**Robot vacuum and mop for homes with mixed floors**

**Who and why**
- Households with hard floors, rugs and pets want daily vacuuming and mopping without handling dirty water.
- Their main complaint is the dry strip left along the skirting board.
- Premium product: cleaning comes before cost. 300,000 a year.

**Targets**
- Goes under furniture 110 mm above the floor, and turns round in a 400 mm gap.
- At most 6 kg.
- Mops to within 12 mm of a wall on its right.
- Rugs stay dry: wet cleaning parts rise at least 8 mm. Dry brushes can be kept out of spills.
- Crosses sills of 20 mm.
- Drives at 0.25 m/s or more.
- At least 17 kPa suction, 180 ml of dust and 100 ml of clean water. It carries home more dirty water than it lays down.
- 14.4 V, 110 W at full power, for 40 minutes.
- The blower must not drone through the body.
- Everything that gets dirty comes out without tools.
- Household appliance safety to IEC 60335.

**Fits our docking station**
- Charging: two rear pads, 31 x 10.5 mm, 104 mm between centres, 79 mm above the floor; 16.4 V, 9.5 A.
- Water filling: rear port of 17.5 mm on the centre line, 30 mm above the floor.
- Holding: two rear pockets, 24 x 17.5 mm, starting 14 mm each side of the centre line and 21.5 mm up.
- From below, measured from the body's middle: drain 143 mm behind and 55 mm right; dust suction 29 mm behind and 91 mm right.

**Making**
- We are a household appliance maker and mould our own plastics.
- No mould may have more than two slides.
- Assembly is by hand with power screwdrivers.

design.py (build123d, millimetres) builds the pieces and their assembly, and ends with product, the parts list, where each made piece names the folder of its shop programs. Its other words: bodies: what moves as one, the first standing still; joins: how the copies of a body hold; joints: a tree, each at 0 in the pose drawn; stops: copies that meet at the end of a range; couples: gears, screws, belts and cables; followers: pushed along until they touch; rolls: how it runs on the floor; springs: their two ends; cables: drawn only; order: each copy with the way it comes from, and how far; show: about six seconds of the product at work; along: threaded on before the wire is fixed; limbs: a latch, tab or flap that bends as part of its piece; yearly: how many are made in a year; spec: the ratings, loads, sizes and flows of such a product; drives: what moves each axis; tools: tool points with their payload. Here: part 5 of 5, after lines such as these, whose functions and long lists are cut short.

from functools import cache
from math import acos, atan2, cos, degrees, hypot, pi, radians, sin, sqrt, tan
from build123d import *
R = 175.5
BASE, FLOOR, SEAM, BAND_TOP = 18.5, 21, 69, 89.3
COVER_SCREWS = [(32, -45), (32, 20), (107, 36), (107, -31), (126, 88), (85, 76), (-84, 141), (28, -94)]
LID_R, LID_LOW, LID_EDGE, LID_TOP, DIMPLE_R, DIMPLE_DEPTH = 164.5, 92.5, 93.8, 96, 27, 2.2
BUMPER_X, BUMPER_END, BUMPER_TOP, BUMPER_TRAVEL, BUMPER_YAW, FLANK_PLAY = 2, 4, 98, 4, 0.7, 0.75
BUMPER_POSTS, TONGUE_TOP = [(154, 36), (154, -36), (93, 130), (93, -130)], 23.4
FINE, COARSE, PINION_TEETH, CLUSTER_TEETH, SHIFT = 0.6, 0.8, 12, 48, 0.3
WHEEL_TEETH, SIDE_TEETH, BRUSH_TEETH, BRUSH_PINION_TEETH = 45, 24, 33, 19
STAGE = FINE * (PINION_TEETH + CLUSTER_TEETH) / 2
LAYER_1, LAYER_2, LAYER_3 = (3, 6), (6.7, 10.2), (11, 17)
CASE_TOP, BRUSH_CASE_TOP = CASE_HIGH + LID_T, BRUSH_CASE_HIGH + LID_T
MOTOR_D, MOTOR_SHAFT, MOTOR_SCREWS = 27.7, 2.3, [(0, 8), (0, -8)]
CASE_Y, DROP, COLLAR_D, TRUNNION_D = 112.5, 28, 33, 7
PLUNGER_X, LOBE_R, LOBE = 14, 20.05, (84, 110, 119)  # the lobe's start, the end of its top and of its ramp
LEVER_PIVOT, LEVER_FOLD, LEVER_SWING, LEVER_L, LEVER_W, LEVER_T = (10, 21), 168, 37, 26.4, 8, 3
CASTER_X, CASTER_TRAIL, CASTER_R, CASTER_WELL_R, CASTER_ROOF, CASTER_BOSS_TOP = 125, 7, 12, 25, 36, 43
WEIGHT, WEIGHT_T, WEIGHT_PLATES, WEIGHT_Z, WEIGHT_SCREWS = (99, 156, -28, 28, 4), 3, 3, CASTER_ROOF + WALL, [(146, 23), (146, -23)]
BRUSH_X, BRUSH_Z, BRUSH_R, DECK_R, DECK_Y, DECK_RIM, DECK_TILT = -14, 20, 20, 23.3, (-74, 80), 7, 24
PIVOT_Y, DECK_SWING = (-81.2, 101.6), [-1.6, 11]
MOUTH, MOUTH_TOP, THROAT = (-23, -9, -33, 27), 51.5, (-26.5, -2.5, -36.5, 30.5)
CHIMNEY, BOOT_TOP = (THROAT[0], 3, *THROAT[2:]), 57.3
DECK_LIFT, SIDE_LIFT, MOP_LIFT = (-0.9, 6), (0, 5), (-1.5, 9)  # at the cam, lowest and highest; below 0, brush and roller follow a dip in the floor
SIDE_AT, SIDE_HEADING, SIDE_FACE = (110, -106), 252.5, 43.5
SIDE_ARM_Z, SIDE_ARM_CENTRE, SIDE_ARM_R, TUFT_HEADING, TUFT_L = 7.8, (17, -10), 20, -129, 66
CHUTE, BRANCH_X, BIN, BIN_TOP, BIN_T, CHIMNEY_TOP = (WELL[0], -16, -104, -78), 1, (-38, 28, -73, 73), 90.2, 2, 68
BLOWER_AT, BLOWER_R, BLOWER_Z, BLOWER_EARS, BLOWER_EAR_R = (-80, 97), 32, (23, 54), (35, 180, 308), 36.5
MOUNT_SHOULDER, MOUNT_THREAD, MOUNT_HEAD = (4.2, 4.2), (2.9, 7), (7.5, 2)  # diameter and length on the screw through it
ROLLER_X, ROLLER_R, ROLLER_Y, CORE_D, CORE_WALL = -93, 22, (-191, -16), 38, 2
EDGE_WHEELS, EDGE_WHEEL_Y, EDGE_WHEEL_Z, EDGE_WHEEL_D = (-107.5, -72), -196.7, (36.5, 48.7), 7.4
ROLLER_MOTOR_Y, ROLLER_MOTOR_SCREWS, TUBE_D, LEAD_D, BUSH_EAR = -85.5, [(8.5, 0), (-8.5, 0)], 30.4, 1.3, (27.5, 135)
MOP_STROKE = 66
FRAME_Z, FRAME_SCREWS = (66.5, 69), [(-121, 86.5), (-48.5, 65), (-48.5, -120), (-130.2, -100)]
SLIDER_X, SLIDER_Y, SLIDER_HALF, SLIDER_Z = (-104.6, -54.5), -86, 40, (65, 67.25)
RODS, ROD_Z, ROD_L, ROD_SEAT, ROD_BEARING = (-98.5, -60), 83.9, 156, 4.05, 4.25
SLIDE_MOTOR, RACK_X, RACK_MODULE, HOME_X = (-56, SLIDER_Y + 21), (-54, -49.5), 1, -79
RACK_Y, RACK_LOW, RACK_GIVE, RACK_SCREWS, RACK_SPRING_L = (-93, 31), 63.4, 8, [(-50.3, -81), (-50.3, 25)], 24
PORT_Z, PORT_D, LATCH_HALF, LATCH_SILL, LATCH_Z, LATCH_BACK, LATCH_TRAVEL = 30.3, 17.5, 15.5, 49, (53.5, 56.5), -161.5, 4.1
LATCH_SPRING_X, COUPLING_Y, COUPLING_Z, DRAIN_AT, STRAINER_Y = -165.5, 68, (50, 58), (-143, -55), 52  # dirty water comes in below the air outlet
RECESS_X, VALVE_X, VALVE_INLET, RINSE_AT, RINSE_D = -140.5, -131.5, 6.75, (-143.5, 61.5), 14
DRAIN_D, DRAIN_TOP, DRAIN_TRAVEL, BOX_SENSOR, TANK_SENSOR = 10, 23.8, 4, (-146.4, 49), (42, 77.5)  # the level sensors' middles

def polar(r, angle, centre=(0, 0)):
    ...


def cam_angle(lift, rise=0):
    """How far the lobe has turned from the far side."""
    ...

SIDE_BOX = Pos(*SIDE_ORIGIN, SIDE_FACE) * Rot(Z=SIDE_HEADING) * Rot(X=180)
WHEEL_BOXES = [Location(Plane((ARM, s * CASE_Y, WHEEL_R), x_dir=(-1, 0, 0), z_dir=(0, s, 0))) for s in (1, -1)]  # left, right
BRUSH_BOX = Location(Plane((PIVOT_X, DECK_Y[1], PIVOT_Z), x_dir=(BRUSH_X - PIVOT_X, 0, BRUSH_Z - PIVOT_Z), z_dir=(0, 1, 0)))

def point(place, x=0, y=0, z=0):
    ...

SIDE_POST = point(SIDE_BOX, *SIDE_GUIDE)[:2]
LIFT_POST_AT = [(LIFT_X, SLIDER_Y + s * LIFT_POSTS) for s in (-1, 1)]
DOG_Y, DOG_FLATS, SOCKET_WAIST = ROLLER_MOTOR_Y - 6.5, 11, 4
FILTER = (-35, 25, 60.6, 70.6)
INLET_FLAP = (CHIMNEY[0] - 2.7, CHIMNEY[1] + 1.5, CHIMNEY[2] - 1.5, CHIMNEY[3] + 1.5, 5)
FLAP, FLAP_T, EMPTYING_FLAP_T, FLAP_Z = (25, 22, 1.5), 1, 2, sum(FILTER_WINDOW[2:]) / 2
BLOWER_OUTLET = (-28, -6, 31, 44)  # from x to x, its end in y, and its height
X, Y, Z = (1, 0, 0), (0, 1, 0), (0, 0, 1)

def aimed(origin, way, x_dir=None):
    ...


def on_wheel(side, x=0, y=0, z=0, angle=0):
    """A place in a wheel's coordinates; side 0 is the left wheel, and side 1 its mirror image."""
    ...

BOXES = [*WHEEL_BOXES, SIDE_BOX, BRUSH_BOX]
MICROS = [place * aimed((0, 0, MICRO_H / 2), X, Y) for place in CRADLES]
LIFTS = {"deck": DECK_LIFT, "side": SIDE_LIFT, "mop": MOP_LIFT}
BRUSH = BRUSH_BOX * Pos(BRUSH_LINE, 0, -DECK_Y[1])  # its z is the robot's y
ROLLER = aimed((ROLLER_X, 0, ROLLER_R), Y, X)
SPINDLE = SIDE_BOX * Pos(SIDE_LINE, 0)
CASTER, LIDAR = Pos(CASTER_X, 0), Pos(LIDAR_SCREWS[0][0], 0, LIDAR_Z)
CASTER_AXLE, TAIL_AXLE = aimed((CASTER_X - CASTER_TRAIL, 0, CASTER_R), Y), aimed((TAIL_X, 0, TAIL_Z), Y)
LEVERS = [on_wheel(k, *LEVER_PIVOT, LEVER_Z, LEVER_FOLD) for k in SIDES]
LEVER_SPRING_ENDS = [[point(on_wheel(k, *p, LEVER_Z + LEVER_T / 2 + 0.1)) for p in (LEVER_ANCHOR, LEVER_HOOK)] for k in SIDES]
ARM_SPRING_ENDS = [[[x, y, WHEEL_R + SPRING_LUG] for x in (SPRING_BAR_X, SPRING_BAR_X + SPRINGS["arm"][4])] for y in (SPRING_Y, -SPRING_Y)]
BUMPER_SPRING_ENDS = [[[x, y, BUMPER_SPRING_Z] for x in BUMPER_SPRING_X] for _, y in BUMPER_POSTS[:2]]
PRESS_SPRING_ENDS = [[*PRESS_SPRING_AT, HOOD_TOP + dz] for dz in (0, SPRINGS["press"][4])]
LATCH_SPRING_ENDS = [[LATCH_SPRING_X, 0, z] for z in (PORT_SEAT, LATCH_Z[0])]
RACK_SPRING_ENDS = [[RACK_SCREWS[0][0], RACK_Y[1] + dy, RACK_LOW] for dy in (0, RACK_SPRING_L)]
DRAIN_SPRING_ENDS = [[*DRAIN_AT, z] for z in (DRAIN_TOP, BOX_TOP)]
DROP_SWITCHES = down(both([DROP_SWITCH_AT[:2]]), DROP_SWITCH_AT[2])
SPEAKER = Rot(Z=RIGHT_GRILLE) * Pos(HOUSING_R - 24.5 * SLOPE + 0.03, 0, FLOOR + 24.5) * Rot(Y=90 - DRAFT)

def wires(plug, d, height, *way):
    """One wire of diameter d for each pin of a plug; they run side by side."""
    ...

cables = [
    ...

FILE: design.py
    *wires("front right drop", 1, 80, (159.5, -12, 30.7), (159.5, -12, 52), (137, -25, 53.5), (110.5, -27.5, 77.5)),
    *wires("left bumper", 1, 80, (144, 55, 26), (138, 55, 26), (108, 19.5, 76)),
    *wires("right bumper", 1, 80, (146, -50, 27), (139, -45, 32), (136, -40.5, 42), (111, -34, 78)),
]

# ---------------------------------------------------------------- product

def made(material, finish, *names, **words):
    return {name: {"folder": name.lower().replace(" ", "_"), "material": material, "finish": finish, **words} for name in names}


def bought(catalogue_name, *names, **words):
    return {name: {"bought": catalogue_name, **words} for name in names}


def unit(catalogue_name, material, finish, grams, name, **words):
    return bought(catalogue_name, name, material=material, finish=finish, grams=grams, **words)


def motor(catalogue_name, name, grams, screws=(), shaft_grams=0.45):
    threads = [{"male": False, "d": 2.5, "pitch": 0.45, "from": [x, y, 0], "to": [x, y, -3]} for x, y in screws]
    return unit(catalogue_name, "steel", "zinc steel", grams, name, **({"threads": threads} if threads else {})) | unit(catalogue_name, "steel", "steel", shaft_grams, name + " shaft")


def copies(name, first, last=None):
    return [f"{name}-{k}" for k in range(first, (last or first) + 1)]


def put(names, way=None, travel=40, **words):
    """One step of assembly: a name alone is its first copy."""
    names = [n if n[0] == "@" or n[-1].isdigit() else n + "-1" for n in ([names] if isinstance(names, str) else names)]
    return {"put": names, **({"from": list(way), "travel": travel} if way else {}), **words}


def built_aside(name, steps, way, travel):
    return [{"group": name, "steps": steps}, put("@" + name, way, travel)]


def against(way):
    return [-v for v in way]


def way_of(place):
    return [round(v, 6) for v in Plane(place).z_dir]


def hinge(name, on, place, limits=None, **words):
    return {"name": name, "type": "hinge", "on": on, "moves": name, "at": point(place), "axis": way_of(place), **({"range": limits} if limits else {}), **words}


def slide(name, on, at, axis, limits, **words):
    return {"name": name, "type": "slide", "on": on, "moves": name, "at": list(at), "axis": list(axis), "range": limits, **words}


def mesh(follows, drive, teeth, driving_teeth, between):
    return {"follows": follows, "drive": drive, "ratio": -driving_teeth / teeth, "between": between}


def spring(copy, bodies, ends):
    return {"copy": copy, "from": [bodies[0], ends[0]], "to": [bodies[1], ends[1]]}


def gearbox_steps(k, case, motor_name, gears, cover, pins):
    """Builds gearbox k on its case."""
    way = way_of(BOXES[k - 1])
    return [put(case), put(motor_name, against(way), 30), put(copies("Motor screw", 2 * k - 1, 2 * k), way, 25), put(f"Motor pinion-{k}", way, 25), put(pins, way, 25),
            *[put(name, way, 35) for name in gears], put(cover, way, 30), put(copies("Gearbox screw", 3 * k - 2, 3 * k), way, 20)]


def micro_steps(k, name, driven):
    """Presses the cam or pinion on micro gear motor k, and straps it into its cradle."""
    number = k if k < 4 else 1
    return [*built_aside(f"micro motor {k}", [put([f"{name}-{number}", f"{name} shaft-{number}"]), put(driven, way_of(MICROS[k - 1]), 12)], Z, 60),
            put(f"Strap-{k}", Z), put(copies("Strap screw", 2 * k - 1, 2 * k), Z)]


HANDS = ("left", "right")
DOWN = against(Z)
CAM_TURNS = {name + " cam": [round(cam_angle(lift, rise) - cam_angle(lift), 1) for rise in lift] for name, lift in LIFTS.items()}
BLACK, GREY, GLOSS, BLUE, WHITE = "#25282c plastic", "#3b3f45 plastic", "#0d0d10 plastic", "#1668e0 plastic", "white plastic"

pieces = {
    **made("PC-ABS V0", BLACK, "Chassis", "Bottom cover"),
    **made("PC-ABS", "#7c7f88 paint", "Lid"),
    **made("PC-ABS", "#d5d8e2 paint", "Button trim"),
    **made("PC-ABS", GREY, "Upper shell", "Bumper"),
    **made("PC-ABS", BLACK, "Right wall", "Left wall", "Brush deck", "Deck end", "Bearing block", "Brush guard", "Brush gear case", "Brush gear cover",
           "Mop hood", "Nozzle bar", "Drip tray", "End cover", "Motor tube", "Dirty water box", "Box cover", "Bin well"),
    **made("PA6-GF30", BLACK, "Left hub", "Right hub", "Mop frame", "Mop rack", "Brush drive end", "Brush idle end"),
    **made("ABS", BLACK, "Roller core", "Roller socket", "Roller cap", "Tray screen", "Fill port", "Strainer"),
    **made("PC-ABS", GLOSS, "Left contact carrier", "Right contact carrier"),
    **made("ABS", BLUE, "Box latch"),
    **made("ABS", "#c9ccd0 plastic", "Clean tank", "Tank cover"),
    **made("PC", GLOSS, "Dock window", "Visor", "Camera window"),
    **made("PC", "clear", "Dust bin", "Bin cover"),
    **made("PA6-GF30", "#55585c plastic", "Left wheel housing", "Right wheel housing", "Left arm", "Right arm", "Arm cover", "Side gear case", "Side gear cover", "Climbing lever"),
    **made("zinc", "zinc steel", "Lift yoke"),
    **made("acetal (POM)", WHITE, "Motor pinion", "Second gear", "Brush gear", "Lift cam", "Slide pinion", "Roller bush"),
    **made("sintered stainless steel", "stainless steel", "Drive dog"),
    **made("acetal (POM)", BLACK, "Caster fork", "Tail roller", "Mop slider"),
    **made("PA6", "#e6e0cc plastic", "First gear", "Wheel gear", "Side spindle", "Brush cluster"),
    **made("PA6", BLACK, "Caster wheel"),
    **made("TPE", BLUE, "Side brush"),
    **made("rubber NR", "#5c6066 rubber", "Tyre", "Lever teeth"),
    **made("rubber NR", "#1668e0 rubber", "Brush vanes"),
    **made("rubber EPDM", "#2b2e32 rubber", "Deck boot", "Guard lip", "Edge wheel", "Tube plug", "Screw cap", "Drain plug", "Rinse plug", "Port seal", "Box coupling", "Inlet flap", "Emptying flap",
           "Blower cradle"),
    **made("foam", "#303030 foam", "Bin seal", "Bin gasket", "Chute gasket", "Blower gasket", "Exhaust foam", "Battery pad"),
    **made("fabric", "#b4b8c2 felt", "Roller pile"),  # nylon pile on a backing
    **made("brass C260", "nickel", "Charging contact"),
    **made("stainless steel 304", "stainless steel", "Scraper", "Caster stem", "Brush tube"),
    **made("galvanised steel DX51D", "zinc steel", "Strap", "Balance weight"),
    **made("aluminium 5052-H32", "aluminium", "End disc"),
    **made("aluminium 6063-T6", "aluminium", "Heat sink"),
    **made("stainless steel 304", "stainless steel", "Mop spring", "Latch spring", "Rack spring", "Drain spring"),
    **made("spring steel", "steel", "Arm spring", "Lever spring", "Bumper spring"),
    **made("spring steel", "nickel", "Key spring"),
    **made("FR4", "green", "Main board", "Button board"),
    **bought("TAPPING 2.9x9.5", "Shell screw", "Wall screw", "Cover screw", "Housing screw", "Hub screw", "Frame screw", "Yoke screw", "Tank screw", "Pump screw",
             "Well screw", "Lidar screw", "Camera screw"),
    **bought("TAPPING 2.9x9.5", "Nozzle screw", material="stainless steel 304", finish="stainless steel"),
    **bought("TAPPING 2.9x6.5", "Scraper screw", material="stainless steel 304", finish="stainless steel"),
    **bought("TAPPING 2.2x6.5", "Bush screw", material="stainless steel 304", finish="stainless steel"),
    **bought("TAPPING 2.9x8", "Board screw"), **bought("TAPPING 2.9x6.5", "Stop screw"), **bought("TAPPING 2.2x8", "Gearbox screw"), **bought("TAPPING 2.9x16", "Weight screw"),
    **bought("TAPPING 2.2x6.5", "Lever screw", "Wheel switch screw", "Rack screw", "Strap screw", "Side brush screw", "Trim screw", "Optical switch screw"),
    **bought("ISO7045 M2.5x4", "Motor screw"), **bought("ISO7045 M2.5x5", "Roller motor screw", material="stainless steel 304", finish="stainless steel"),  # set with sealing thread locker
    **bought("ISO2338 2x18", "Gear pin"), **bought("ISO2338 2x12", "Cluster pin"),
    **unit("axle pin 2 x 18, knurled at one end", "stainless steel 304", "stainless steel", 0.45, "Edge wheel pin"),
    **unit("axle pin 2 x 18, knurled at one end", "stainless steel 304", "stainless steel", 0.45, "Tail pin"),
    **unit("axle pin 3 x 24, knurled at one end", "stainless steel 304", "stainless steel", 1.3, "Caster axle"),
    **bought("ISO7089 M3", "Lever washer", "Rack washer"), **bought("DIN6799 3.2", "Caster clip", flexible=True), **bought("MAGNET 6x3", "Magnet"), **bought("SWITCH rocker", "Power switch"),
    **bought("BEARING 6800", "Wheel bearing outer", "Wheel bearing inner"),
    **bought("BEARING 685", "Idler bearing outer", "Idler bearing inner", material="stainless steel 420", finish="stainless steel"),  # S685-2RS, with rubber seals
    **unit("large or penny washer ISO7093 M3, 9 x 0.8, zinc steel", "steel", "zinc steel", 0.35, "Stop washer"),
    **unit("penny washer M3, 12 x 0.8, zinc steel", "steel", "zinc steel", 0.65, "Flank washer"),
    **unit("hardened ground guide rod 4 x 156, stainless", "stainless steel 420", "stainless steel", 15.3, "Guide rod"),
    **unit("rotary lip seal 4 x 8 x 3, NBR", "rubber NBR", "black rubber", 0.2, "Lip seal"),
    **motor("brushed DC motor RS-385, 14.4 V, 6000 rpm, knurled shaft, with magnetic encoder", "Wheel motor", 82, MOTOR_SCREWS),
    **motor("brushed DC motor RS-365, 14.4 V, 6000 rpm, knurled shaft", "Side motor", 62, MOTOR_SCREWS),
    **motor("brushed DC motor RS-385, 14.4 V, 9500 rpm, knurled shaft", "Brush motor", 75, MOTOR_SCREWS),
    **motor("N20 gear motor with closed gearbox, 12 V, 30 rpm", "Lift motor", 10),
    **motor("N20 gear motor with closed gearbox, 12 V, 60 rpm, with magnetic encoder", "Slide motor", 12),
    **motor("planetary gear motor 24 mm, 12 V, 200 rpm, 0.25 N m", "Roller motor", 115, ROLLER_MOTOR_SCREWS, 1.5),
    **unit("brushless suction motor 14.4 V 60 W, 19.5 kPa, with impeller and driver", "PBT-GF30", "black plastic", 205, "Blower"),
    **unit("brushless suction motor 14.4 V 60 W, 19.5 kPa, with impeller and driver", "aluminium", "aluminium", 15, "Impeller"),
    **unit("rubber grommet for a 6 mm hole, 6 x 4, 1.5 mm panel", "rubber", "black rubber", 0.23, "Blower grommet", flexible=True),
    **unit("thread-forming shoulder screw for a grommet, thread 2.9 x 7, shoulder 4.2 x 4.2", "steel", "zinc steel", 1.3, "Blower screw",
           threads=[{"male": True, "d": MOUNT_THREAD[0], "pitch": -1.3, "from": [0, 0, -MOUNT_SHOULDER[1]], "to": [0, 0, -MOUNT_SHOULDER[1] - MOUNT_THREAD[1]]}]),
    **unit("diaphragm air pump 12 V 3 W", "steel", "zinc steel", 60, "Air pump"),
    **unit("peristaltic dosing pump 12 V 2 W", "PBT", "grey plastic", 42, "Dosing pump"),
    **unit("elbow check valve 8 mm, for water", "ABS", WHITE, 4, "Fill valve"),
    **unit("capacitive through-wall water level sensor 3.3 V", "PC", "black plastic", 1, "Level sensor"),
    **unit("lithium-ion pack 14.4 V 5.8 Ah of four pouch cells 9 x 44 x 115, with blade contacts, protection board and thermistor", "lithium cells", "blue plastic", 480, "Battery"),
    **unit("battery blade connector, 3 poles, 15 A", "PBT", "black plastic", 2, "Battery socket"),
    **unit("time-of-flight lidar with its spin motor and hood, 5 V 1.5 W, 10 m", "PC", "black plastic", 55, "Lidar base"),
    **unit("time-of-flight lidar with its spin motor and hood, 5 V 1.5 W, 10 m", "PC", "black plastic", 20, "Lidar head"),
    **unit("camera and structured-light module 5 V 1 W", "PC", "black plastic", 22, "Camera"),
    **unit("infrared edge sensor 3.3 V", "PC", "#2a2326 plastic", 5, "Edge sensor"),
    **unit("infrared dock receiver 38 kHz 3.3 V", "PC", GLOSS, 0.6, "Dock receiver"),
    **unit("infrared drop sensor 3.3 V", "PC", GLOSS, 2.5, "Drop sensor"),
    **unit("ultrasonic carpet sensor 300 kHz 3.3 V", "aluminium", "aluminium", 5, "Carpet sensor"),
    **unit("slotted optical switch 3.3 V", "PC", "black plastic", 1, "Optical switch"),
    **unit("plunger microswitch with ear, 13 x 6, 1 A", "PBT", "black plastic", 0.8, "Wheel switch"),
    **unit("plunger microswitch with ear, 13 x 6, 1 A", "PBT", WHITE, 0.02, "Switch plunger"),
    **unit("waterproof voice speaker 28 mm, 8 ohm, 1 W", "zinc steel", "black", 5.5, "Speaker"),
    **unit("pleated filter cartridge 60 x 26 x 10, with foam edge", "PET", "white", 9, "Filter"),
    **unit("quad-core processor module with Wi-Fi and Bluetooth, 5 V 3 W", "FR4", "nickel", 6, "Processor module"),
    **unit("self-adhesive film antenna 25 x 9 for 2.4 GHz, with coaxial lead and MHF4 plug", "polyimide", "black plastic", 0.1, "Antenna"),
    **unit("nylon bristle tuft 3.4 x 66", "PA6", "#4c4f55 plastic", 0.6, "Tuft"),
}

bodies = {
    "body": ["Chassis-1"],
    "lid": ["Lid-1", *copies("Magnet", 5, 8)],
    "bin": ["Dust bin-1", "Bin cover-1", "Bin seal-1", "Bin gasket-1", "Chute gasket-1", "Filter-1", "Inlet flap-1", "Emptying flap-1"],
    "box": ["Dirty water box-1", "Box cover-1", "Rinse plug-1", "Fill port-1", "Port seal-1", "Strainer-1", "Latch spring-1", "Drain spring-1"],
    "drain": ["Drain plug-1"],
    "latch": ["Box latch-1"],
    "bumper": ["Bumper-1", "Visor-1", "Camera window-1"],
    "caster swivel": ["Caster fork-1", "Caster stem-1", "Caster clip-1", "Caster axle-1"],
    "caster wheel": ["Caster wheel-1"],
    "tail roller": ["Tail roller-1"],
    "deck lift": ["Brush deck-1", "Deck end-1", "Bearing block-1", "Deck boot-1", "Brush guard-1", "Guard lip-1", "Brush gear case-1", "Brush gear cover-1", "Brush motor-1", "Cluster pin-1",
                  *copies("Motor screw", 7, 8), *copies("Gearbox screw", 10, 12), "Idler bearing outer-1"],
    "deck cam": ["Lift motor shaft-1", "Lift cam-1"],
    "main brush": ["Brush gear-1", "Brush tube-1", "Brush vanes-1", "Brush drive end-1", "Brush idle end-1", "Idler bearing inner-1"],
    "brush cluster": ["Brush cluster-1"],
    "brush rotor": ["Brush motor shaft-1", "Motor pinion-4"],
    "side brush lift": ["Side gear case-1", "Side gear cover-1", "Side motor-1", *copies("Gear pin", 5, 6), *copies("Motor screw", 5, 6), *copies("Gearbox screw", 7, 9), "Lift motor-2", "Strap-2",
                        *copies("Strap screw", 3, 4)],
    "side cam": ["Lift motor shaft-2", "Lift cam-2"],
    "side brush": ["Side spindle-1", "Side brush-1", *copies("Tuft", 1, 2), "Side brush screw-1"],
    "side rotor": ["Side motor shaft-1", "Motor pinion-3"],
    "mop rack": ["Mop rack-1"],
    "mop slide": ["Mop slider-1", "Lift motor-3", "Slide motor-1", *copies("Strap", 3, 4), *copies("Strap screw", 5, 8)],
    "slide pinion": ["Slide motor shaft-1", "Slide pinion-1"],
    "mop cam": ["Lift motor shaft-3", "Lift cam-3"],
    "mop lift": ["Mop hood-1", "Lift yoke-1", *copies("Yoke screw", 1, 2), "Nozzle bar-1", *copies("Nozzle screw", 1, 2), "Scraper-1", *copies("Scraper screw", 1, 4), *copies("Screw cap", 1, 2),
                 "Drip tray-1", "Tray screen-1", "Roller bush-1", "Bush screw-1", "End cover-1", "End disc-1", *copies("Edge wheel pin", 1, 2), "Motor tube-1", "Tube plug-1", "Roller motor-1", *copies("Roller motor screw", 1, 2), "Lip seal-1", "Idler bearing outer-2"],
    "mop roller": ["Roller motor shaft-1", "Drive dog-1", "Roller socket-1", "Roller core-1", "Roller pile-1", "Roller cap-1", "Idler bearing inner-2"],
    "rear edge wheel": ["Edge wheel-1"],
    "front edge wheel": ["Edge wheel-2"],
    "lidar": ["Lidar head-1"],
    "blower": ["Impeller-1"],
}
joints = [
    slide("lid", "body", (0, 0, LID_LOW), Z, [0, 60], loose=True),  # four pairs of magnets hold it down
    slide("bin", "body", (-5, 0, BIN_TOP), Z, [0, 50], loose=True, after={"lid": 60}),
    slide("box", "body", (-150, 0, 40), against(X), [0, 60], comes_out=True, after={"latch": -4}),
    slide("latch", "box", (LATCH_BACK, 0, LATCH_Z[1]), Z, [-LATCH_TRAVEL, 0]),
    slide("drain", "box", (*DRAIN_AT, DRAIN_TOP), Z, [0, DRAIN_TRAVEL]),
    {"name": "bumper", "type": "turn-slide", "on": "body", "moves": "bumper", "at": [BUMPER_POSTS[0][0], 0, FLOOR], "axis": list(X), "about": list(Z),
     "range": {"slide": [-BUMPER_TRAVEL, 0], "turn": [-BUMPER_YAW, BUMPER_YAW]}, "after": {"bumper.slide": -BUMPER_TRAVEL / 2}},
    hinge("caster swivel", "body", CASTER * Pos(Z=CASTER_ROOF)),
    hinge("caster wheel", "caster swivel", CASTER_AXLE),
    hinge("tail roller", "body", TAIL_AXLE),
    hinge("deck lift", "body", BRUSH_BOX, DECK_SWING),
    hinge("deck cam", "body", MICROS[0], CAM_TURNS["deck cam"]),
    hinge("main brush", "deck lift", BRUSH),
    hinge("brush cluster", "deck lift", BRUSH_BOX * Pos(STAGE, 0, LAYER_1[1])),
    hinge("brush rotor", "deck lift", BRUSH_BOX),
    slide("side brush lift", "body", (*SIDE_POST, SIDE_FACE), Z, list(SIDE_LIFT)),
    hinge("side cam", "side brush lift", MICROS[1], CAM_TURNS["side cam"]),
    hinge("side brush", "side brush lift", SPINDLE * Pos(Z=CASE_TOP)),
    hinge("side rotor", "side brush lift", SIDE_BOX),
    slide("mop rack", "body", (*RACK_SCREWS[0], RACK_LOW), Y, [0, RACK_GIVE]),  # the pinion takes the slider with it
    slide("mop slide", "mop rack", (RODS[0], SLIDER_Y, ROD_Z), Y, [0, MOP_STROKE]),
    hinge("slide pinion", "mop slide", MICROS[3]),
    slide("mop lift", "mop slide", (*LIFT_POST_AT[0], SLIDER_Z[1]), Z, list(MOP_LIFT)),
    hinge("mop cam", "mop slide", MICROS[2], CAM_TURNS["mop cam"]),
    hinge("mop roller", "mop lift", ROLLER * Pos(Z=DOG_Y)),  # it turns against the travel: floor, scraper, spouts, floor
    *[hinge(name + " edge wheel", "mop lift", Pos(x, EDGE_WHEEL_Y, sum(EDGE_WHEEL_Z) / 2)) for name, x in zip(("rear", "front"), EDGE_WHEELS)],
    hinge("lidar", "body", LIDAR * Pos(Z=7)),
    hinge("blower", "body", Pos(*BLOWER_AT, BLOWER_OUTLET[3] - 8)),
]
couples = [
    mesh("brush cluster", "main brush", BRUSH_PINION_TEETH, BRUSH_TEETH, ["Brush cluster-1", "Brush gear-1"]),
    mesh("brush rotor", "brush cluster", PINION_TEETH, CLUSTER_TEETH, ["Motor pinion-4", "Brush cluster-1"]),
    {"follows": "slide pinion", "drive": "mop slide", "ratio": -degrees(2 / (RACK_MODULE * PINION_TEETH)), "between": ["Slide pinion-1", "Mop rack-1"]},
]
stops = [{"joint": "bumper." + way, "at": at, "between": ["Bumper-1", "Chassis-1"]} for way, at in (("slide", -BUMPER_TRAVEL), ("slide", 0), ("turn", -BUMPER_YAW), ("turn", BUMPER_YAW))] + [
    {"joint": "mop slide", "at": at, "between": ["Mop slider-1", "Mop frame-1"]} for at in (0, MOP_STROKE)] + [
    {"joint": "mop rack", "at": at, "between": ["Mop rack-1", "Mop frame-1"]} for at in (0, RACK_GIVE)] + [
    {"joint": "drain", "at": 0, "between": ["Drain plug-1", "Dirty water box-1"]}, {"joint": "drain", "at": DRAIN_TRAVEL, "between": ["Drain plug-1", "Box cover-1"]}] + [
    {"joint": "latch", "at": 0, "between": ["Box latch-1", "Box cover-1"]}, {"joint": "latch", "at": -LATCH_TRAVEL, "between": ["Box latch-1", "Dirty water box-1"]}] + [
    {"joint": name, "at": at, "between": [f"Lift cam-{k}", fence]} for k, (name, fence) in enumerate(zip(CAM_TURNS, ("Chassis-1", "Chassis-1", "Lift yoke-1")), 1) for at in CAM_TURNS[name]]
limbs = [{"name": "inlet flap", "of": "Inlet flap-1", "box": [[CHIMNEY[0], INLET_FLAP[2] - 1, CHIMNEY_TOP - 1], [INLET_FLAP[1] + 1, INLET_FLAP[3] + 1, CHIMNEY_TOP + 2]],
          "at": [CHIMNEY[0], 0, CHIMNEY_TOP + FLAP_T], "axis": against(Y), "range": [0, 35]}]
followers = [{"joint": "deck lift", "between": ["Deck end-1", "Lift cam-1"], "toward": -1}, {"joint": "side brush lift", "between": ["Lift cam-2", "Chassis-1"], "toward": -1},
             {"joint": "mop lift", "between": ["Lift yoke-1", "Lift cam-3"], "toward": -1}]
springs = [*[spring(f"Bumper spring-{k}", ("body", "bumper"), ends) for k, ends in enumerate(BUMPER_SPRING_ENDS, 1)],
           spring("Mop spring-1", ("mop lift", "mop slide"), PRESS_SPRING_ENDS), spring("Latch spring-1", ("box", "latch"), LATCH_SPRING_ENDS),
           spring("Rack spring-1", ("mop rack", "body"), RACK_SPRING_ENDS), spring("Drain spring-1", ("drain", "box"), DRAIN_SPRING_ENDS)]
joins = [
    *[[name + "-1", "Upper shell-1", "weld"] for name in ("Dock window", "Left contact carrier", "Right contact carrier")],
    ["Charging contact-1", "Left contact carrier-1", "overmould"], ["Charging contact-2", "Right contact carrier-1", "overmould"],
    *[[f"Magnet-{k}", "Upper shell-1" if k < 5 else "Lid-1", "glue"] for k in range(1, 9)],
    ["Visor-1", "Bumper-1", "weld"], ["Camera window-1", "Bumper-1", "weld"], ["Power switch-1", "Upper shell-1", "snap"],
    *[[name, "Chassis-1", "glue"] for name in ("Carpet sensor-1", *copies("Drop sensor", 1, 4))], ["Battery pad-1", "Battery-1", "glue"],
    ["Edge sensor-1", "Chassis-1", "glue"], ["Battery socket-1", "Chassis-1", "glue"], ["Dock receiver-1", "Dock window-1", "glue"], ["Speaker-1", "Right wheel housing-1", "glue"],
    ["Caster stem-1", "Caster fork-1", "press"], ["Caster axle-1", "Caster fork-1", "press"], ["Caster clip-1", "Caster stem-1", "snap"], ["Tail pin-1", "Chassis-1", "press"],
    *[[f"Lift cam-{k}", f"Lift motor shaft-{k}", "press"] for k in (1, 2, 3)], ["Slide pinion-1", "Slide motor shaft-1", "press"],
    ["Deck end-1", "Brush deck-1", "weld"], ["Brush gear case-1", "Brush deck-1", "weld"], ["Deck boot-1", "Brush deck-1", "press"], ["Cluster pin-1", "Brush gear case-1", "press"],
    ["Brush guard-1", "Brush deck-1", "snap"], ["Guard lip-1", "Brush guard-1", "glue"],
    ["Motor pinion-4", "Brush motor shaft-1", "press"], ["Motor pinion-3", "Side motor shaft-1", "press"],
    ["Brush vanes-1", "Brush tube-1", "glue"], ["Brush drive end-1", "Brush tube-1", "glue"], ["Brush idle end-1", "Brush tube-1", "glue"],
    ["Idler bearing outer-1", "Bearing block-1", "press"], ["Idler bearing inner-1", "Brush idle end-1", "press"],
    *[[f"Gear pin-{k}", "Side gear case-1", "press"] for k in (5, 6)], *[[f"Tuft-{k}", "Side brush-1", "glue"] for k in (1, 2)],
    *[[f"Guide rod-{k}", "Mop frame-1", "glue"] for k in (1, 2)],
    ["Nozzle bar-1", "Mop hood-1", "weld"], ["Motor tube-1", "Mop hood-1", "weld"], ["End disc-1", "End cover-1", "glue"],
    ["End cover-1", "Mop hood-1", "snap"],  # it pulls off by hand, and the roller slides out after it
    ["Drip tray-1", "Mop hood-1", "snap"], ["Tray screen-1", "Drip tray-1", "rests"],
    *[[f"Screw cap-{k}", "Mop hood-1", "press"] for k in (1, 2)], *[[f"Edge wheel pin-{k}", "End cover-1", "press"] for k in (1, 2)],
    ["Tube plug-1", "Motor tube-1", "press"], ["Lip seal-1", "Motor tube-1", "press"], ["Drive dog-1", "Roller motor shaft-1", "press"],
    *[[name + "-1", "Roller core-1", "glue"] for name in ("Roller socket", "Roller pile", "Roller cap")],
    ["Idler bearing outer-2", "End cover-1", "press"],
    ["Box cover-1", "Dirty water box-1", "weld"], ["Fill port-1", "Dirty water box-1", "glue"], ["Strainer-1", "Dirty water box-1", "glue"],
    ["Level sensor-1", "Chassis-1", "glue"], ["Level sensor-2", "Clean tank-1", "glue"],
    ["Rinse plug-1", "Box cover-1", "press"], ["Port seal-1", "Fill port-1", "glue"],
    ["Box coupling-1", "Chassis-1", "glue"], ["Tank cover-1", "Clean tank-1", "weld"], ["Fill valve-1", "Clean tank-1", "glue"],
    ["Bin well-1", "Upper shell-1", "glue"],  # a bead of sealant round the duct; the screws carry the load
    ["Bin seal-1", "Bin cover-1", "glue"], ["Bin seal-1", "Dust bin-1", "press"], ["Bin gasket-1", "Dust bin-1", "glue"],
    *[[name + "-1", "Dust bin-1", "glue"] for name in ("Inlet flap", "Emptying flap", "Chute gasket")], ["Blower gasket-1", "Blower-1", "glue"], ["Exhaust foam-1", "Blower-1", "glue"],
    *[[name, "Blower-1", "snap"] for name in copies("Blower grommet", 1, 3)],
    ["Key spring-1", "Button board-1", "solder"], ["Processor module-1", "Main board-1", "solder"], ["Heat sink-1", "Processor module-1", "glue"],
    ["Antenna-1", "Left wheel housing-1", "glue"],
]
drives = [
    {"joint": "main brush", "by": ["Brush motor-1", "Brush motor shaft-1"], "rated": 0.045, "peak": 0.13, "speed": 7200},  # at the bridge's 1.8 A
    {"joint": "side brush", "by": ["Side motor-1", "Side motor shaft-1"], "rated": 0.14, "peak": 0.5, "speed": 1000},
    {"joint": "mop roller", "by": ["Roller motor-1", "Roller motor shaft-1"], "rated": 0.25, "peak": 0.6, "speed": 1200},
    {"joint": "mop slide", "by": ["Slide motor-1", "Slide motor shaft-1"], "rated": 7, "peak": 11, "speed": 35},  # the bridges limit the micro motors' current
    *[{"joint": name, "by": [f"Lift motor-{k}", f"Lift motor shaft-{k}"], "rated": 0.06, "peak": 0.08, "speed": 180} for k, name in enumerate(CAM_TURNS, 1)],
    {"joint": "lidar", "by": ["Lidar base-1", "Lidar head-1"], "rated": 0.002, "peak": 0.005, "speed": 2160},
    {"joint": "blower", "by": ["Blower-1", "Impeller-1"], "rated": 0.008, "peak": 0.015, "speed": 360000},
]

# the three trains of three stages: left wheel, right wheel, side brush
for k, (name, carrier, output, last, teeth) in enumerate([("left", "left arm", "left wheel", "Wheel gear-1", WHEEL_TEETH), ("right", "right arm", "right wheel", "Wheel gear-2", WHEEL_TEETH),
                                                          ("side", "side brush lift", "side brush", "Side spindle-1", SIDE_TEETH)], 1):
    first, second = name + " first gear", name + " second gear"
    bodies |= {first: [f"First gear-{k}"], second: [f"Second gear-{k}"]}
    joints += [hinge(first, carrier, BOXES[k - 1] * Pos(STAGE, 0, LAYER_1[1])), hinge(second, carrier, BOXES[k - 1] * Pos(2 * STAGE, 0, LAYER_2[1]))]
    couples += [mesh(second, output, PINION_TEETH, teeth, [f"Second gear-{k}", last]), mesh(first, second, PINION_TEETH, CLUSTER_TEETH, [f"First gear-{k}", f"Second gear-{k}"]),
                mesh(name + " rotor", first, PINION_TEETH, CLUSTER_TEETH, [f"Motor pinion-{k}", f"First gear-{k}"])]

wheel_steps = []
for k, hand in enumerate(HANDS, 1):
    arm, wheel, lever, rotor, plunger = (f"{hand} {part}" for part in ("arm", "wheel", "lever", "rotor", "plunger"))
    case, hub, housing, box, out = f"{hand.title()} arm-1", f"{hand.title()} hub-1", f"{hand.title()} wheel housing-1", WHEEL_BOXES[k - 1], way_of(WHEEL_BOXES[k - 1])
    own = lambda *names: [f"{name}-{k}" for name in names]
    pins = copies("Gear pin", 2 * k - 1, 2 * k)
    bodies |= {arm: [case, *own("Arm cover", "Wheel motor", "Wheel bearing outer"), *pins, *copies("Motor screw", 2 * k - 1, 2 * k), *copies("Gearbox screw", 3 * k - 2, 3 * k)],
               wheel: [hub, *own("Wheel gear", "Wheel bearing inner", "Hub screw", "Tyre")], lever: own("Climbing lever", "Lever teeth", "Lever washer", "Lever screw"),
               rotor: own("Wheel motor shaft", "Motor pinion"), plunger: own("Switch plunger")}
    joints = [hinge(arm, "body", aimed(point(box), Y), [-DROP, 0], lifted=True), hinge(wheel, arm, on_wheel(k - 1, z=CASE_TOP)),
              hinge(lever, wheel, aimed(point(LEVERS[k - 1]), Y), [-LEVER_SWING, 0]), hinge(rotor, arm, box),
              slide(plunger, "body", point(DROP_SWITCHES[k - 1], PLUNGER_X, 0, -5), Z, [-1.5, 0.5])] + joints
    followers.append({"joint": plunger, "between": [*own("Switch plunger"), case], "toward": -1})
    stops += [{"joint": arm, "at": at, "between": [case, housing]} for at in (-DROP, 0)] + [{"joint": lever, "at": at, "between": [*own("Climbing lever"), hub]} for at in (-LEVER_SWING, 0)]
    springs += [spring(f"Arm spring-{k}", ("body", arm), ARM_SPRING_ENDS[k - 1]), spring(f"Lever spring-{k}", (wheel, lever), LEVER_SPRING_ENDS[k - 1])]
    joins += [*[[pin, case, "press"] for pin in pins], [*own("Motor pinion", "Wheel motor shaft"), "press"], [*own("Wheel bearing outer", "Arm cover"), "press"],
              [*own("Wheel bearing inner", "Wheel gear"), "press"], [*own("Tyre"), hub, "glue"], [*own("Lever teeth", "Climbing lever"), "glue"]]
    drives.insert(k - 1, {"joint": wheel, "by": own("Wheel motor", "Wheel motor shaft"), "rated": 0.26, "peak": 0.9, "speed": 480})
    wheel_steps += built_aside(f"{hand} wheel module", [
        *gearbox_steps(k, case, own("Wheel motor", "Wheel motor shaft"), own("First gear", "Second gear", "Wheel gear"), own("Arm cover"), pins),
        put(own("Wheel bearing outer", "Wheel bearing inner"), out, 20),
        *built_aside(wheel, [put(hub), put(own("Tyre"), against(out), 25), put(own("Climbing lever"), out, 15), put(own("Lever teeth"), out, 10),
                             put(own("Lever washer"), against(out), 20), put(own("Lever screw"), against(out), 20)], out, 25),
        put(own("Hub screw"), out, 20), put(own("Lever spring"), out, 10)], Z, 110)
    wheel_steps += [*built_aside(f"{hand} housing", [put(housing), put(own("Wheel switch", "Switch plunger"), DOWN, 60), put(own("Wheel switch screw"), DOWN, 60)], Z, 80),
                    put(copies("Housing screw", 3 * k - 2, 3 * k), DOWN), put(own("Arm spring"), Z)]

order = [
    put("Chassis"),
    *built_aside("caster", [put("Caster fork"), put("Caster stem", DOWN), put("Caster wheel", DOWN), put("Caster axle", Y)], DOWN, 50), put("Caster clip", against(X), 8),
    *built_aside("tail roller", [put("Tail pin"), put("Tail roller", Y, 20)], DOWN, 15),
    put("Edge sensor", against(Y), 15), put("Battery socket", Y, 15), put("Level sensor", Z),
    put(["Carpet sensor", *copies("Drop sensor", 1, 4)], DOWN, 30),
    *micro_steps(1, "Lift motor", "Lift cam-1"),
    *built_aside("brush deck", [
        *gearbox_steps(4, "Brush gear case", ["Brush motor", "Brush motor shaft"], ["Brush cluster", "Brush gear"], "Brush gear cover", "Cluster pin"), put("Brush deck", against(Y), 170),
        put("Deck end", against(Y), 20), put("Deck boot", Z)], Z, 100),
    put(copies("Strap", 5, 6), Z), put(copies("Strap screw", 9, 12), Z),
    *wheel_steps,
    *built_aside("side brush drive", [*gearbox_steps(3, "Side gear case", ["Side motor", "Side motor shaft"], ["First gear-3", "Second gear-3", "Side spindle"], "Side gear cover", copies("Gear pin", 5, 6)),
                                      *micro_steps(2, "Lift motor", "Lift cam-2")], Z, 90),
    put("Stop washer-3", Z), put("Stop screw-5", Z),
    put(copies("Optical switch", 1, 2), Z), put(copies("Optical switch screw", 1, 2), Z),
    *[put(name, Z) for name in copies("Balance weight", 1, WEIGHT_PLATES)], put(copies("Weight screw", 1, 2), Z),
    put(["Lidar base", "Lidar head"], Z), put(copies("Lidar screw", 1, 2), Z),
    put("Blower cradle", Z), *built_aside("blower", [put(["Blower", "Impeller"]), put(copies("Blower grommet", 1, 3), DOWN, 10)], Z, 80),
    put(copies("Blower screw", 1, 3), Z), put("Blower gasket", Z), put("Exhaust foam", Y, 10),
    put(["Air pump", "Dosing pump"], Z, 80), put(copies("Pump screw", 1, 4), Z), put("Box coupling", Z, 60),
    *built_aside("dirty water box", [put("Dirty water box"), put("Drain plug", Z, 60), put("Drain spring", Z, 60), put("Strainer", Z, 60), put("Fill port", against(X), 45), put("Port seal", X, 15),
                                     put("Latch spring", Z), put("Box latch", Z), put("Box cover", Z, 50), put("Rinse plug", Z)], against(X), 60),
    *built_aside("mop frame", [
        put("Mop frame"), put("Optical switch-3", Z), put("Optical switch screw-3", Z),
        put("Mop rack", DOWN), put(copies("Rack washer", 1, 2), DOWN), put(copies("Rack screw", 1, 2), DOWN), put("Rack spring", DOWN),
        *built_aside("slider", [put("Mop slider"), *micro_steps(3, "Lift motor", "Lift cam-3"), *micro_steps(4, "Slide motor", "Slide pinion")], Z, 40),
        put(copies("Guide rod", 1, 2), against(Y), 170),
        *built_aside("clean tank", [put("Clean tank"), put("Fill valve", DOWN), put("Tank cover", Z), put("Level sensor-2", X, 10)], Z, 70), put(copies("Tank screw", 1, 2), Z)], Z, 80),
    put(copies("Frame screw", 1, 4), Z),
    *built_aside("mop carriage", [
        put("Mop hood"), put("Nozzle bar", DOWN), put(copies("Nozzle screw", 1, 2), Z), put("Scraper", DOWN), put(copies("Scraper screw", 1, 2), Z), put(copies("Scraper screw", 3, 4), DOWN),
        put(copies("Screw cap", 1, 2), Z),
        *built_aside("roller drive", [put("Motor tube"), put(["Roller motor", "Roller motor shaft"], Y, 100), put(copies("Roller motor screw", 1, 2), against(Y)), put("Lip seal", against(Y)),
                                      put("Drive dog", against(Y)), put("Roller bush", against(Y), 100), put("Bush screw", Y), put("Tube plug", Y)], Y, 100),
        put("Mop spring", Z)], DOWN, 90),
    put("Lift yoke", Z), put(copies("Yoke screw", 1, 2), Z),
    *built_aside("main board", [put("Main board"), put("Processor module", Z), put("Heat sink", Z)], Z, 40), put(copies("Board screw", 1, 4), Z),
    put("Antenna", Z),  # its lead is plugged on the module before the heat sink covers the socket
    put(["Right wall", "Left wall"], Z, 80), put(copies("Wall screw", 1, 5), DOWN), put("Speaker", path=[[0.5 * v for v in way_of(SPEAKER)], [0, 0, 70]]),
    *built_aside("bumper", [put("Bumper"), put(["Visor", "Camera window"], X, 70)], Z, 90),
    put(copies("Stop washer", 1, 2) + copies("Flank washer", 1, 2), Z, 80), put(copies("Stop screw", 1, 4), Z, 80), put(copies("Bumper spring", 1, 2), Z, 80),
    *built_aside("upper shell", [
        put("Upper shell"), put("Dock window", against(X), 20), put("Dock receiver", X, 15),
        *[step for k, hand in enumerate(HANDS, 1) for step in built_aside(hand + " contact", [put(f"Charging contact-{k}"), put(hand.title() + " contact carrier", against(X), 20)], against(X), 30)],
        put(copies("Magnet", 1, 4), Z), put("Power switch", Z), put("Button trim", Z),
        *built_aside("button board", [put("Button board"), put("Key spring", Z)], DOWN, 40), put(copies("Trim screw", 1, 3), DOWN),
        put("Camera", DOWN), put(copies("Camera screw", 1, 2), DOWN), put("Bin well", DOWN), put(copies("Well screw", 1, 4), Z)], Z, 90),
    put(copies("Shell screw", 1, 6), Z),
    put("Battery", DOWN, 60), put("Battery pad", DOWN), put("Bottom cover", DOWN), put(copies("Cover screw", 1, len(COVER_SCREWS)), DOWN),
    {"group": "main brush", "steps": [
        put("Brush tube"), put("Brush vanes", Y, 150), put("Brush drive end", Y), put("Brush idle end", against(Y)),
        *built_aside("bearing block", [put("Bearing block"), put(["Idler bearing outer-1", "Idler bearing inner-1"], against(Y), 15)], against(Y), 15)]},
    put("@main brush", turn={"at": [BRUSH_X, DECK_Y[1] + 1, BRUSH_Z], "axis": X, "angle": 10}, path=[[0, -4.5, -0.8], [0, 0, -50]]),
    {"group": "guard", "steps": [put("Brush guard"), put("Guard lip", DOWN, 10)]},

    put("@guard", turn={"at": [BRUSH_X - DECK_R, 0, DECK_RIM], "axis": Y, "angle": 20}, path=[[2.5, 0, -1], [0, 0, -30]]),
    *built_aside("side brush", [put("Side brush"), put(copies("Tuft", 1, 2), (*polar(1, TUFT_HEADING), 0), 15)], DOWN, 20), put("Side brush screw", DOWN),
    *built_aside("drip tray", [put("Drip tray"), put("Tray screen", Z, 20)], DOWN, 30),
    *built_aside("roller", [put("Roller core"), put("Roller socket", against(Y), 110), put("Roller cap", against(Y)), put("Roller pile", Y, 190)], against(Y), 190),
    *built_aside("end cover", [put("End cover"), put(["Idler bearing outer-2", "Idler bearing inner-2"], Y, 20)], against(Y), 30),
    put("End disc", against(Y)), put(copies("Edge wheel", 1, 2), against(Y)), put(copies("Edge wheel pin", 1, 2), Z),
    *built_aside("bin", [put("Dust bin"), put("Filter", Z), put("Inlet flap", Z), put(["Emptying flap", "Chute gasket"], against(Y), 10), put("Bin gasket", Y, 10),
                         *built_aside("bin cover", [put("Bin cover"), put("Bin seal", DOWN, 20)], Z, 40)], Z, 50),
    *built_aside("lid", [put("Lid"), put(copies("Magnet", 5, 8), DOWN)], Z, 30),
]

product = {
    "name": "Robot vacuum with a sliding roller mop",
    "yearly": 300000,
    "pieces": pieces, "bodies": bodies, "joins": joins, "joints": joints, "stops": stops, "couples": couples, "springs": springs, "drives": drives, "followers": followers,
    "limbs": limbs, "cables": cables, "order": order,
    "rolls": {"along": [1, 0, 0], "wheels": [["left wheel", "Tyre-1"], ["right wheel", "Tyre-2"], ["caster wheel", "Caster wheel-1"]]},
    "tools": [{"on": "Roller pile-1", "at": [ROLLER_X, sum(ROLLER_Y) / 2, 0], "payload_kg": 0.05}],  # the water in the pile
    "show": [{"move": {"roll": 150, "main brush": 1440, "side brush": -720, "mop roller": -720, "lidar": 720, "blower": 1440}, "seconds": 1.6, "steady": True},
             {"move": {"mop slide": MOP_STROKE, "roll": 260, "main brush": 2880, "side brush": -1440, "mop roller": -1440, "lidar": 1440, "blower": 2880}, "seconds": 1.6},
             {"move": {**{name: turn[1] for name, turn in CAM_TURNS.items()}, "bumper.slide": -BUMPER_TRAVEL}, "seconds": 0.9},
             {"move": {**dict.fromkeys(CAM_TURNS, 0), "bumper.slide": 0, "roll": 150}, "seconds": 0.9},
             {"move": {"mop slide": 0, "roll": 0, "main brush": 4320, "side brush": -2160, "mop roller": -2160, "lidar": 2160, "blower": 4320}, "seconds": 1.6}],
    "spec": {"size": [353, None, 98], "grams": 5300, "volts": 14.4, "watts": 110,
             "flows": [{"of": "air", "in": [BRUSH_X, -3, MOUTH_TOP - 5], "out": [BRUSH_X, FILTER[2] - 4, 72], "open": {"inlet flap": 35}, "bore": 10},  # brush deck to filter
                       {"of": "air", "in": [BRUSH_X, FILTER[3] + 1.5, 72], "out": [*BLOWER_AT, BLOWER_Z[1] - 1], "bore": 12},  # filter to blower
                       {"of": "water", "in": [-R + 3, 0, PORT_Z], "out": [VALVE_X, 0, FRAME_Z[1] + 5], "bore": 3},  # fill port to clean tank
                       {"of": "water", "in": [DRAIN_AT[0], 0.6 * DRAIN_AT[1], 50], "out": [DRAIN_AT[0] + 3.5, DRAIN_AT[1], BASE + 0.5], "open": {"drain": DRAIN_TRAVEL}, "bore": 2.5}]},  # dirty water box to station
}
